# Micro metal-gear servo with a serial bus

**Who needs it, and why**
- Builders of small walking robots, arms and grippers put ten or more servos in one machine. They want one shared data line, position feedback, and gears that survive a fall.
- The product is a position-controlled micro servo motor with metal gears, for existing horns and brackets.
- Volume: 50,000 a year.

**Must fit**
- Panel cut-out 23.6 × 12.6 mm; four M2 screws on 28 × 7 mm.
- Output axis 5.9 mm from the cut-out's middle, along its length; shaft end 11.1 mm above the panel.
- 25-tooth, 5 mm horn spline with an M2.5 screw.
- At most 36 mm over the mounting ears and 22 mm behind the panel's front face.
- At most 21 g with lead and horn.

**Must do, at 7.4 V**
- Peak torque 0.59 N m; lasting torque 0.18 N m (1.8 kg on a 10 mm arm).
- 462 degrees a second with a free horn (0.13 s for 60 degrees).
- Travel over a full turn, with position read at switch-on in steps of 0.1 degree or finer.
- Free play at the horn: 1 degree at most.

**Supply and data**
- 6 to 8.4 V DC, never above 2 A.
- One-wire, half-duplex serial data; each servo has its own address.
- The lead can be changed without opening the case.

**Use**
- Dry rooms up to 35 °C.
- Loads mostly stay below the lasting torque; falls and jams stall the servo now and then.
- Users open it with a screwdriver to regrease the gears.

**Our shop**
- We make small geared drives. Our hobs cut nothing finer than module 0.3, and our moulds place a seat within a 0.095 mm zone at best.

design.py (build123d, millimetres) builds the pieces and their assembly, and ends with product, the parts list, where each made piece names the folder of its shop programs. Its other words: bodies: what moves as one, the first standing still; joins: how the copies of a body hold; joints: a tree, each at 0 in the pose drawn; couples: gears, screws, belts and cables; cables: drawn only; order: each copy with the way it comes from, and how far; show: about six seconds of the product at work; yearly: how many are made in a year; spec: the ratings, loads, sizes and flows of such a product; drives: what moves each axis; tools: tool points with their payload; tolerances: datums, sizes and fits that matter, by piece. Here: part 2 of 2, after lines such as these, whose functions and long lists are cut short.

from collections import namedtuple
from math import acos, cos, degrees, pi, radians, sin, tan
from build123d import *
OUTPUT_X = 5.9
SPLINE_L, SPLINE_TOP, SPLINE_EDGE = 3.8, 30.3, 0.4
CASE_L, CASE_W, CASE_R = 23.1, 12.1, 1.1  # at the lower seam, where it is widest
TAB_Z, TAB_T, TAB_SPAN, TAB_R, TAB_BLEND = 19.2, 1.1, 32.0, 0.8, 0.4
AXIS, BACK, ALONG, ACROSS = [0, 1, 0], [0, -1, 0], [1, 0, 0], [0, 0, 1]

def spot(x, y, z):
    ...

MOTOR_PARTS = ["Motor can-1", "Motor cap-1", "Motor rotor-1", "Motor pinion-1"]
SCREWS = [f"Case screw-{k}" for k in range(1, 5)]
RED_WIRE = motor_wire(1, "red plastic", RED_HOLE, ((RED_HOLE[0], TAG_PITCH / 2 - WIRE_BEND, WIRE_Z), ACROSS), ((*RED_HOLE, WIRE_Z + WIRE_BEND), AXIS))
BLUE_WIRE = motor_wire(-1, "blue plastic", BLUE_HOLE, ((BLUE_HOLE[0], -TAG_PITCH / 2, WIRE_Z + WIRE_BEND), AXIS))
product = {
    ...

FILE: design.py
    # 249:1. At 7.4 V the output runs 92 rpm unloaded. On a higher supply, or on that one while the motor is cold, it stalls at the current limit:
    # 1.48 A give 0.59 N m, with 60% left after four meshes and 91% of that after the output's bushes.
    "drives": [{"joint": "output", "by": ["Motor can-1", "Motor rotor-1"], "rated": 0.18, "peak": 0.59, "speed": 462, "brake": False}],
    "tools": [{"on": "Output gear-1", "at": spot(OUTPUT_X, 0, SPLINE_TOP), "payload_kg": 1.8}],
    # Rails: VBAT, 6 to 8.4 V and 1.5 A at most, from the host through the bus socket J1 (2 A), clamped by D2; +3V3, 25 mA, from the regulator U3.
    # Motor: the bridge Q1 to Q4 (3.6 A each, interlocked; it drives, brakes or coasts) on VBAT, through the red and the blue wire (AWG 28).
    # The controller U1 reads the shunt R6 in every pulse, and ends the pulse at 1.48 A, stalled or reversing.
    # Heat: U1 reads the thermistor R8 beside the can; it falls back to 0.45 A after a second's stall, and switches off at 70 C.
    # Encoder: Hall angle chip U2 on the board under the magnet, on +3V3, read by U1 over I2C.
    # Data: one half-duplex wire from J1 to U1. No holding brake, fan or stop button: the host cuts torque or supply.
    "cables": [RED_WIRE, BLUE_WIRE],
    "order": [
        {"put": ["Middle body-1"]},
        {"put": ["Lower bush-1"], "from": AXIS, "travel": 6},
        {"put": ["Deck bush-1"], "from": AXIS, "travel": 6},
        {"put": ["Centre pin-1", "End pin-1"], "from": AXIS, "travel": 6},
        {"group": "motor", "steps": [{"put": MOTOR_PARTS}, {"put": ["Insulating film-1"], "from": [1, 0, 0], "travel": 3}]},
        {"put": ["@motor"], "from": BACK, "travel": 15},
        {"group": "first gear", "steps": [{"put": ["First wheel-1"]}, {"put": ["First pinion-1"], "from": AXIS, "travel": 3}]},
        {"put": ["@first gear"], "from": AXIS, "travel": 8},
        {"put": ["Second gear-1"], "from": AXIS, "travel": 8},
        {"group": "third gear", "steps": [{"put": ["Third wheel-1"]}, {"put": ["Third pinion-1"], "from": BACK, "travel": 3}]},
        # One gripper holds the spline, the other the third wheel. Tail, centre pin, bearing seat and third mesh enter one after the other.
        {"group": "last mesh", "steps": [
            {"put": ["Output gear-1"]},
            {"put": ["@third gear"], "from": [-1, 0, 0], "travel": 6}]},
        {"put": ["@last mesh"], "from": AXIS, "travel": 14},
        {"group": "sensor magnet", "steps": [{"put": ["Magnet carrier-1"]}, {"put": ["Magnet-1"], "from": BACK, "travel": 3}]},
        {"put": ["@sensor magnet"], "from": BACK, "travel": 16},  # the spline's end stands on the anvil
        {"group": "cover", "steps": [{"put": ["Top cover-1"]}, {"put": ["Pin bush-1", "Pin bush-2", "Upper bush-1"], "from": BACK, "travel": 9}]},
        {"put": ["@cover"], "from": AXIS, "travel": 14},
        # The board comes with both wires soldered in; once it is on its pegs, they are soldered to the motor's open tags.
        {"group": "board", "steps": [{"put": ["Control board-1"]}, {"put": ["Bus socket-1"], "from": BACK, "travel": 3}]},
        {"put": ["@board"], "from": BACK, "travel": 9},
        {"put": ["Bottom cover-1"], "from": BACK, "travel": 8},
        {"put": SCREWS, "from": BACK, "travel": 23},
    ],
    "show": [
        {"move": {"output": 90}, "seconds": 1},
        {"move": {"output": -90}, "seconds": 1.2},
        {"move": {"output": 180}, "seconds": 1.4},
        {"move": {"output": -180}, "seconds": 1.6},
        {"move": {"output": 0}, "seconds": 1},
    ],
    "spec": {"grams": 19, "volts": 7.4, "watts": 15, "size": [TAB_SPAN, SPLINE_TOP, CASE_W], "mates": [["Output gear-1", "M2.5"]],
             "loads": [{"joint": "output", "newton_metres": 0.59}]},
}
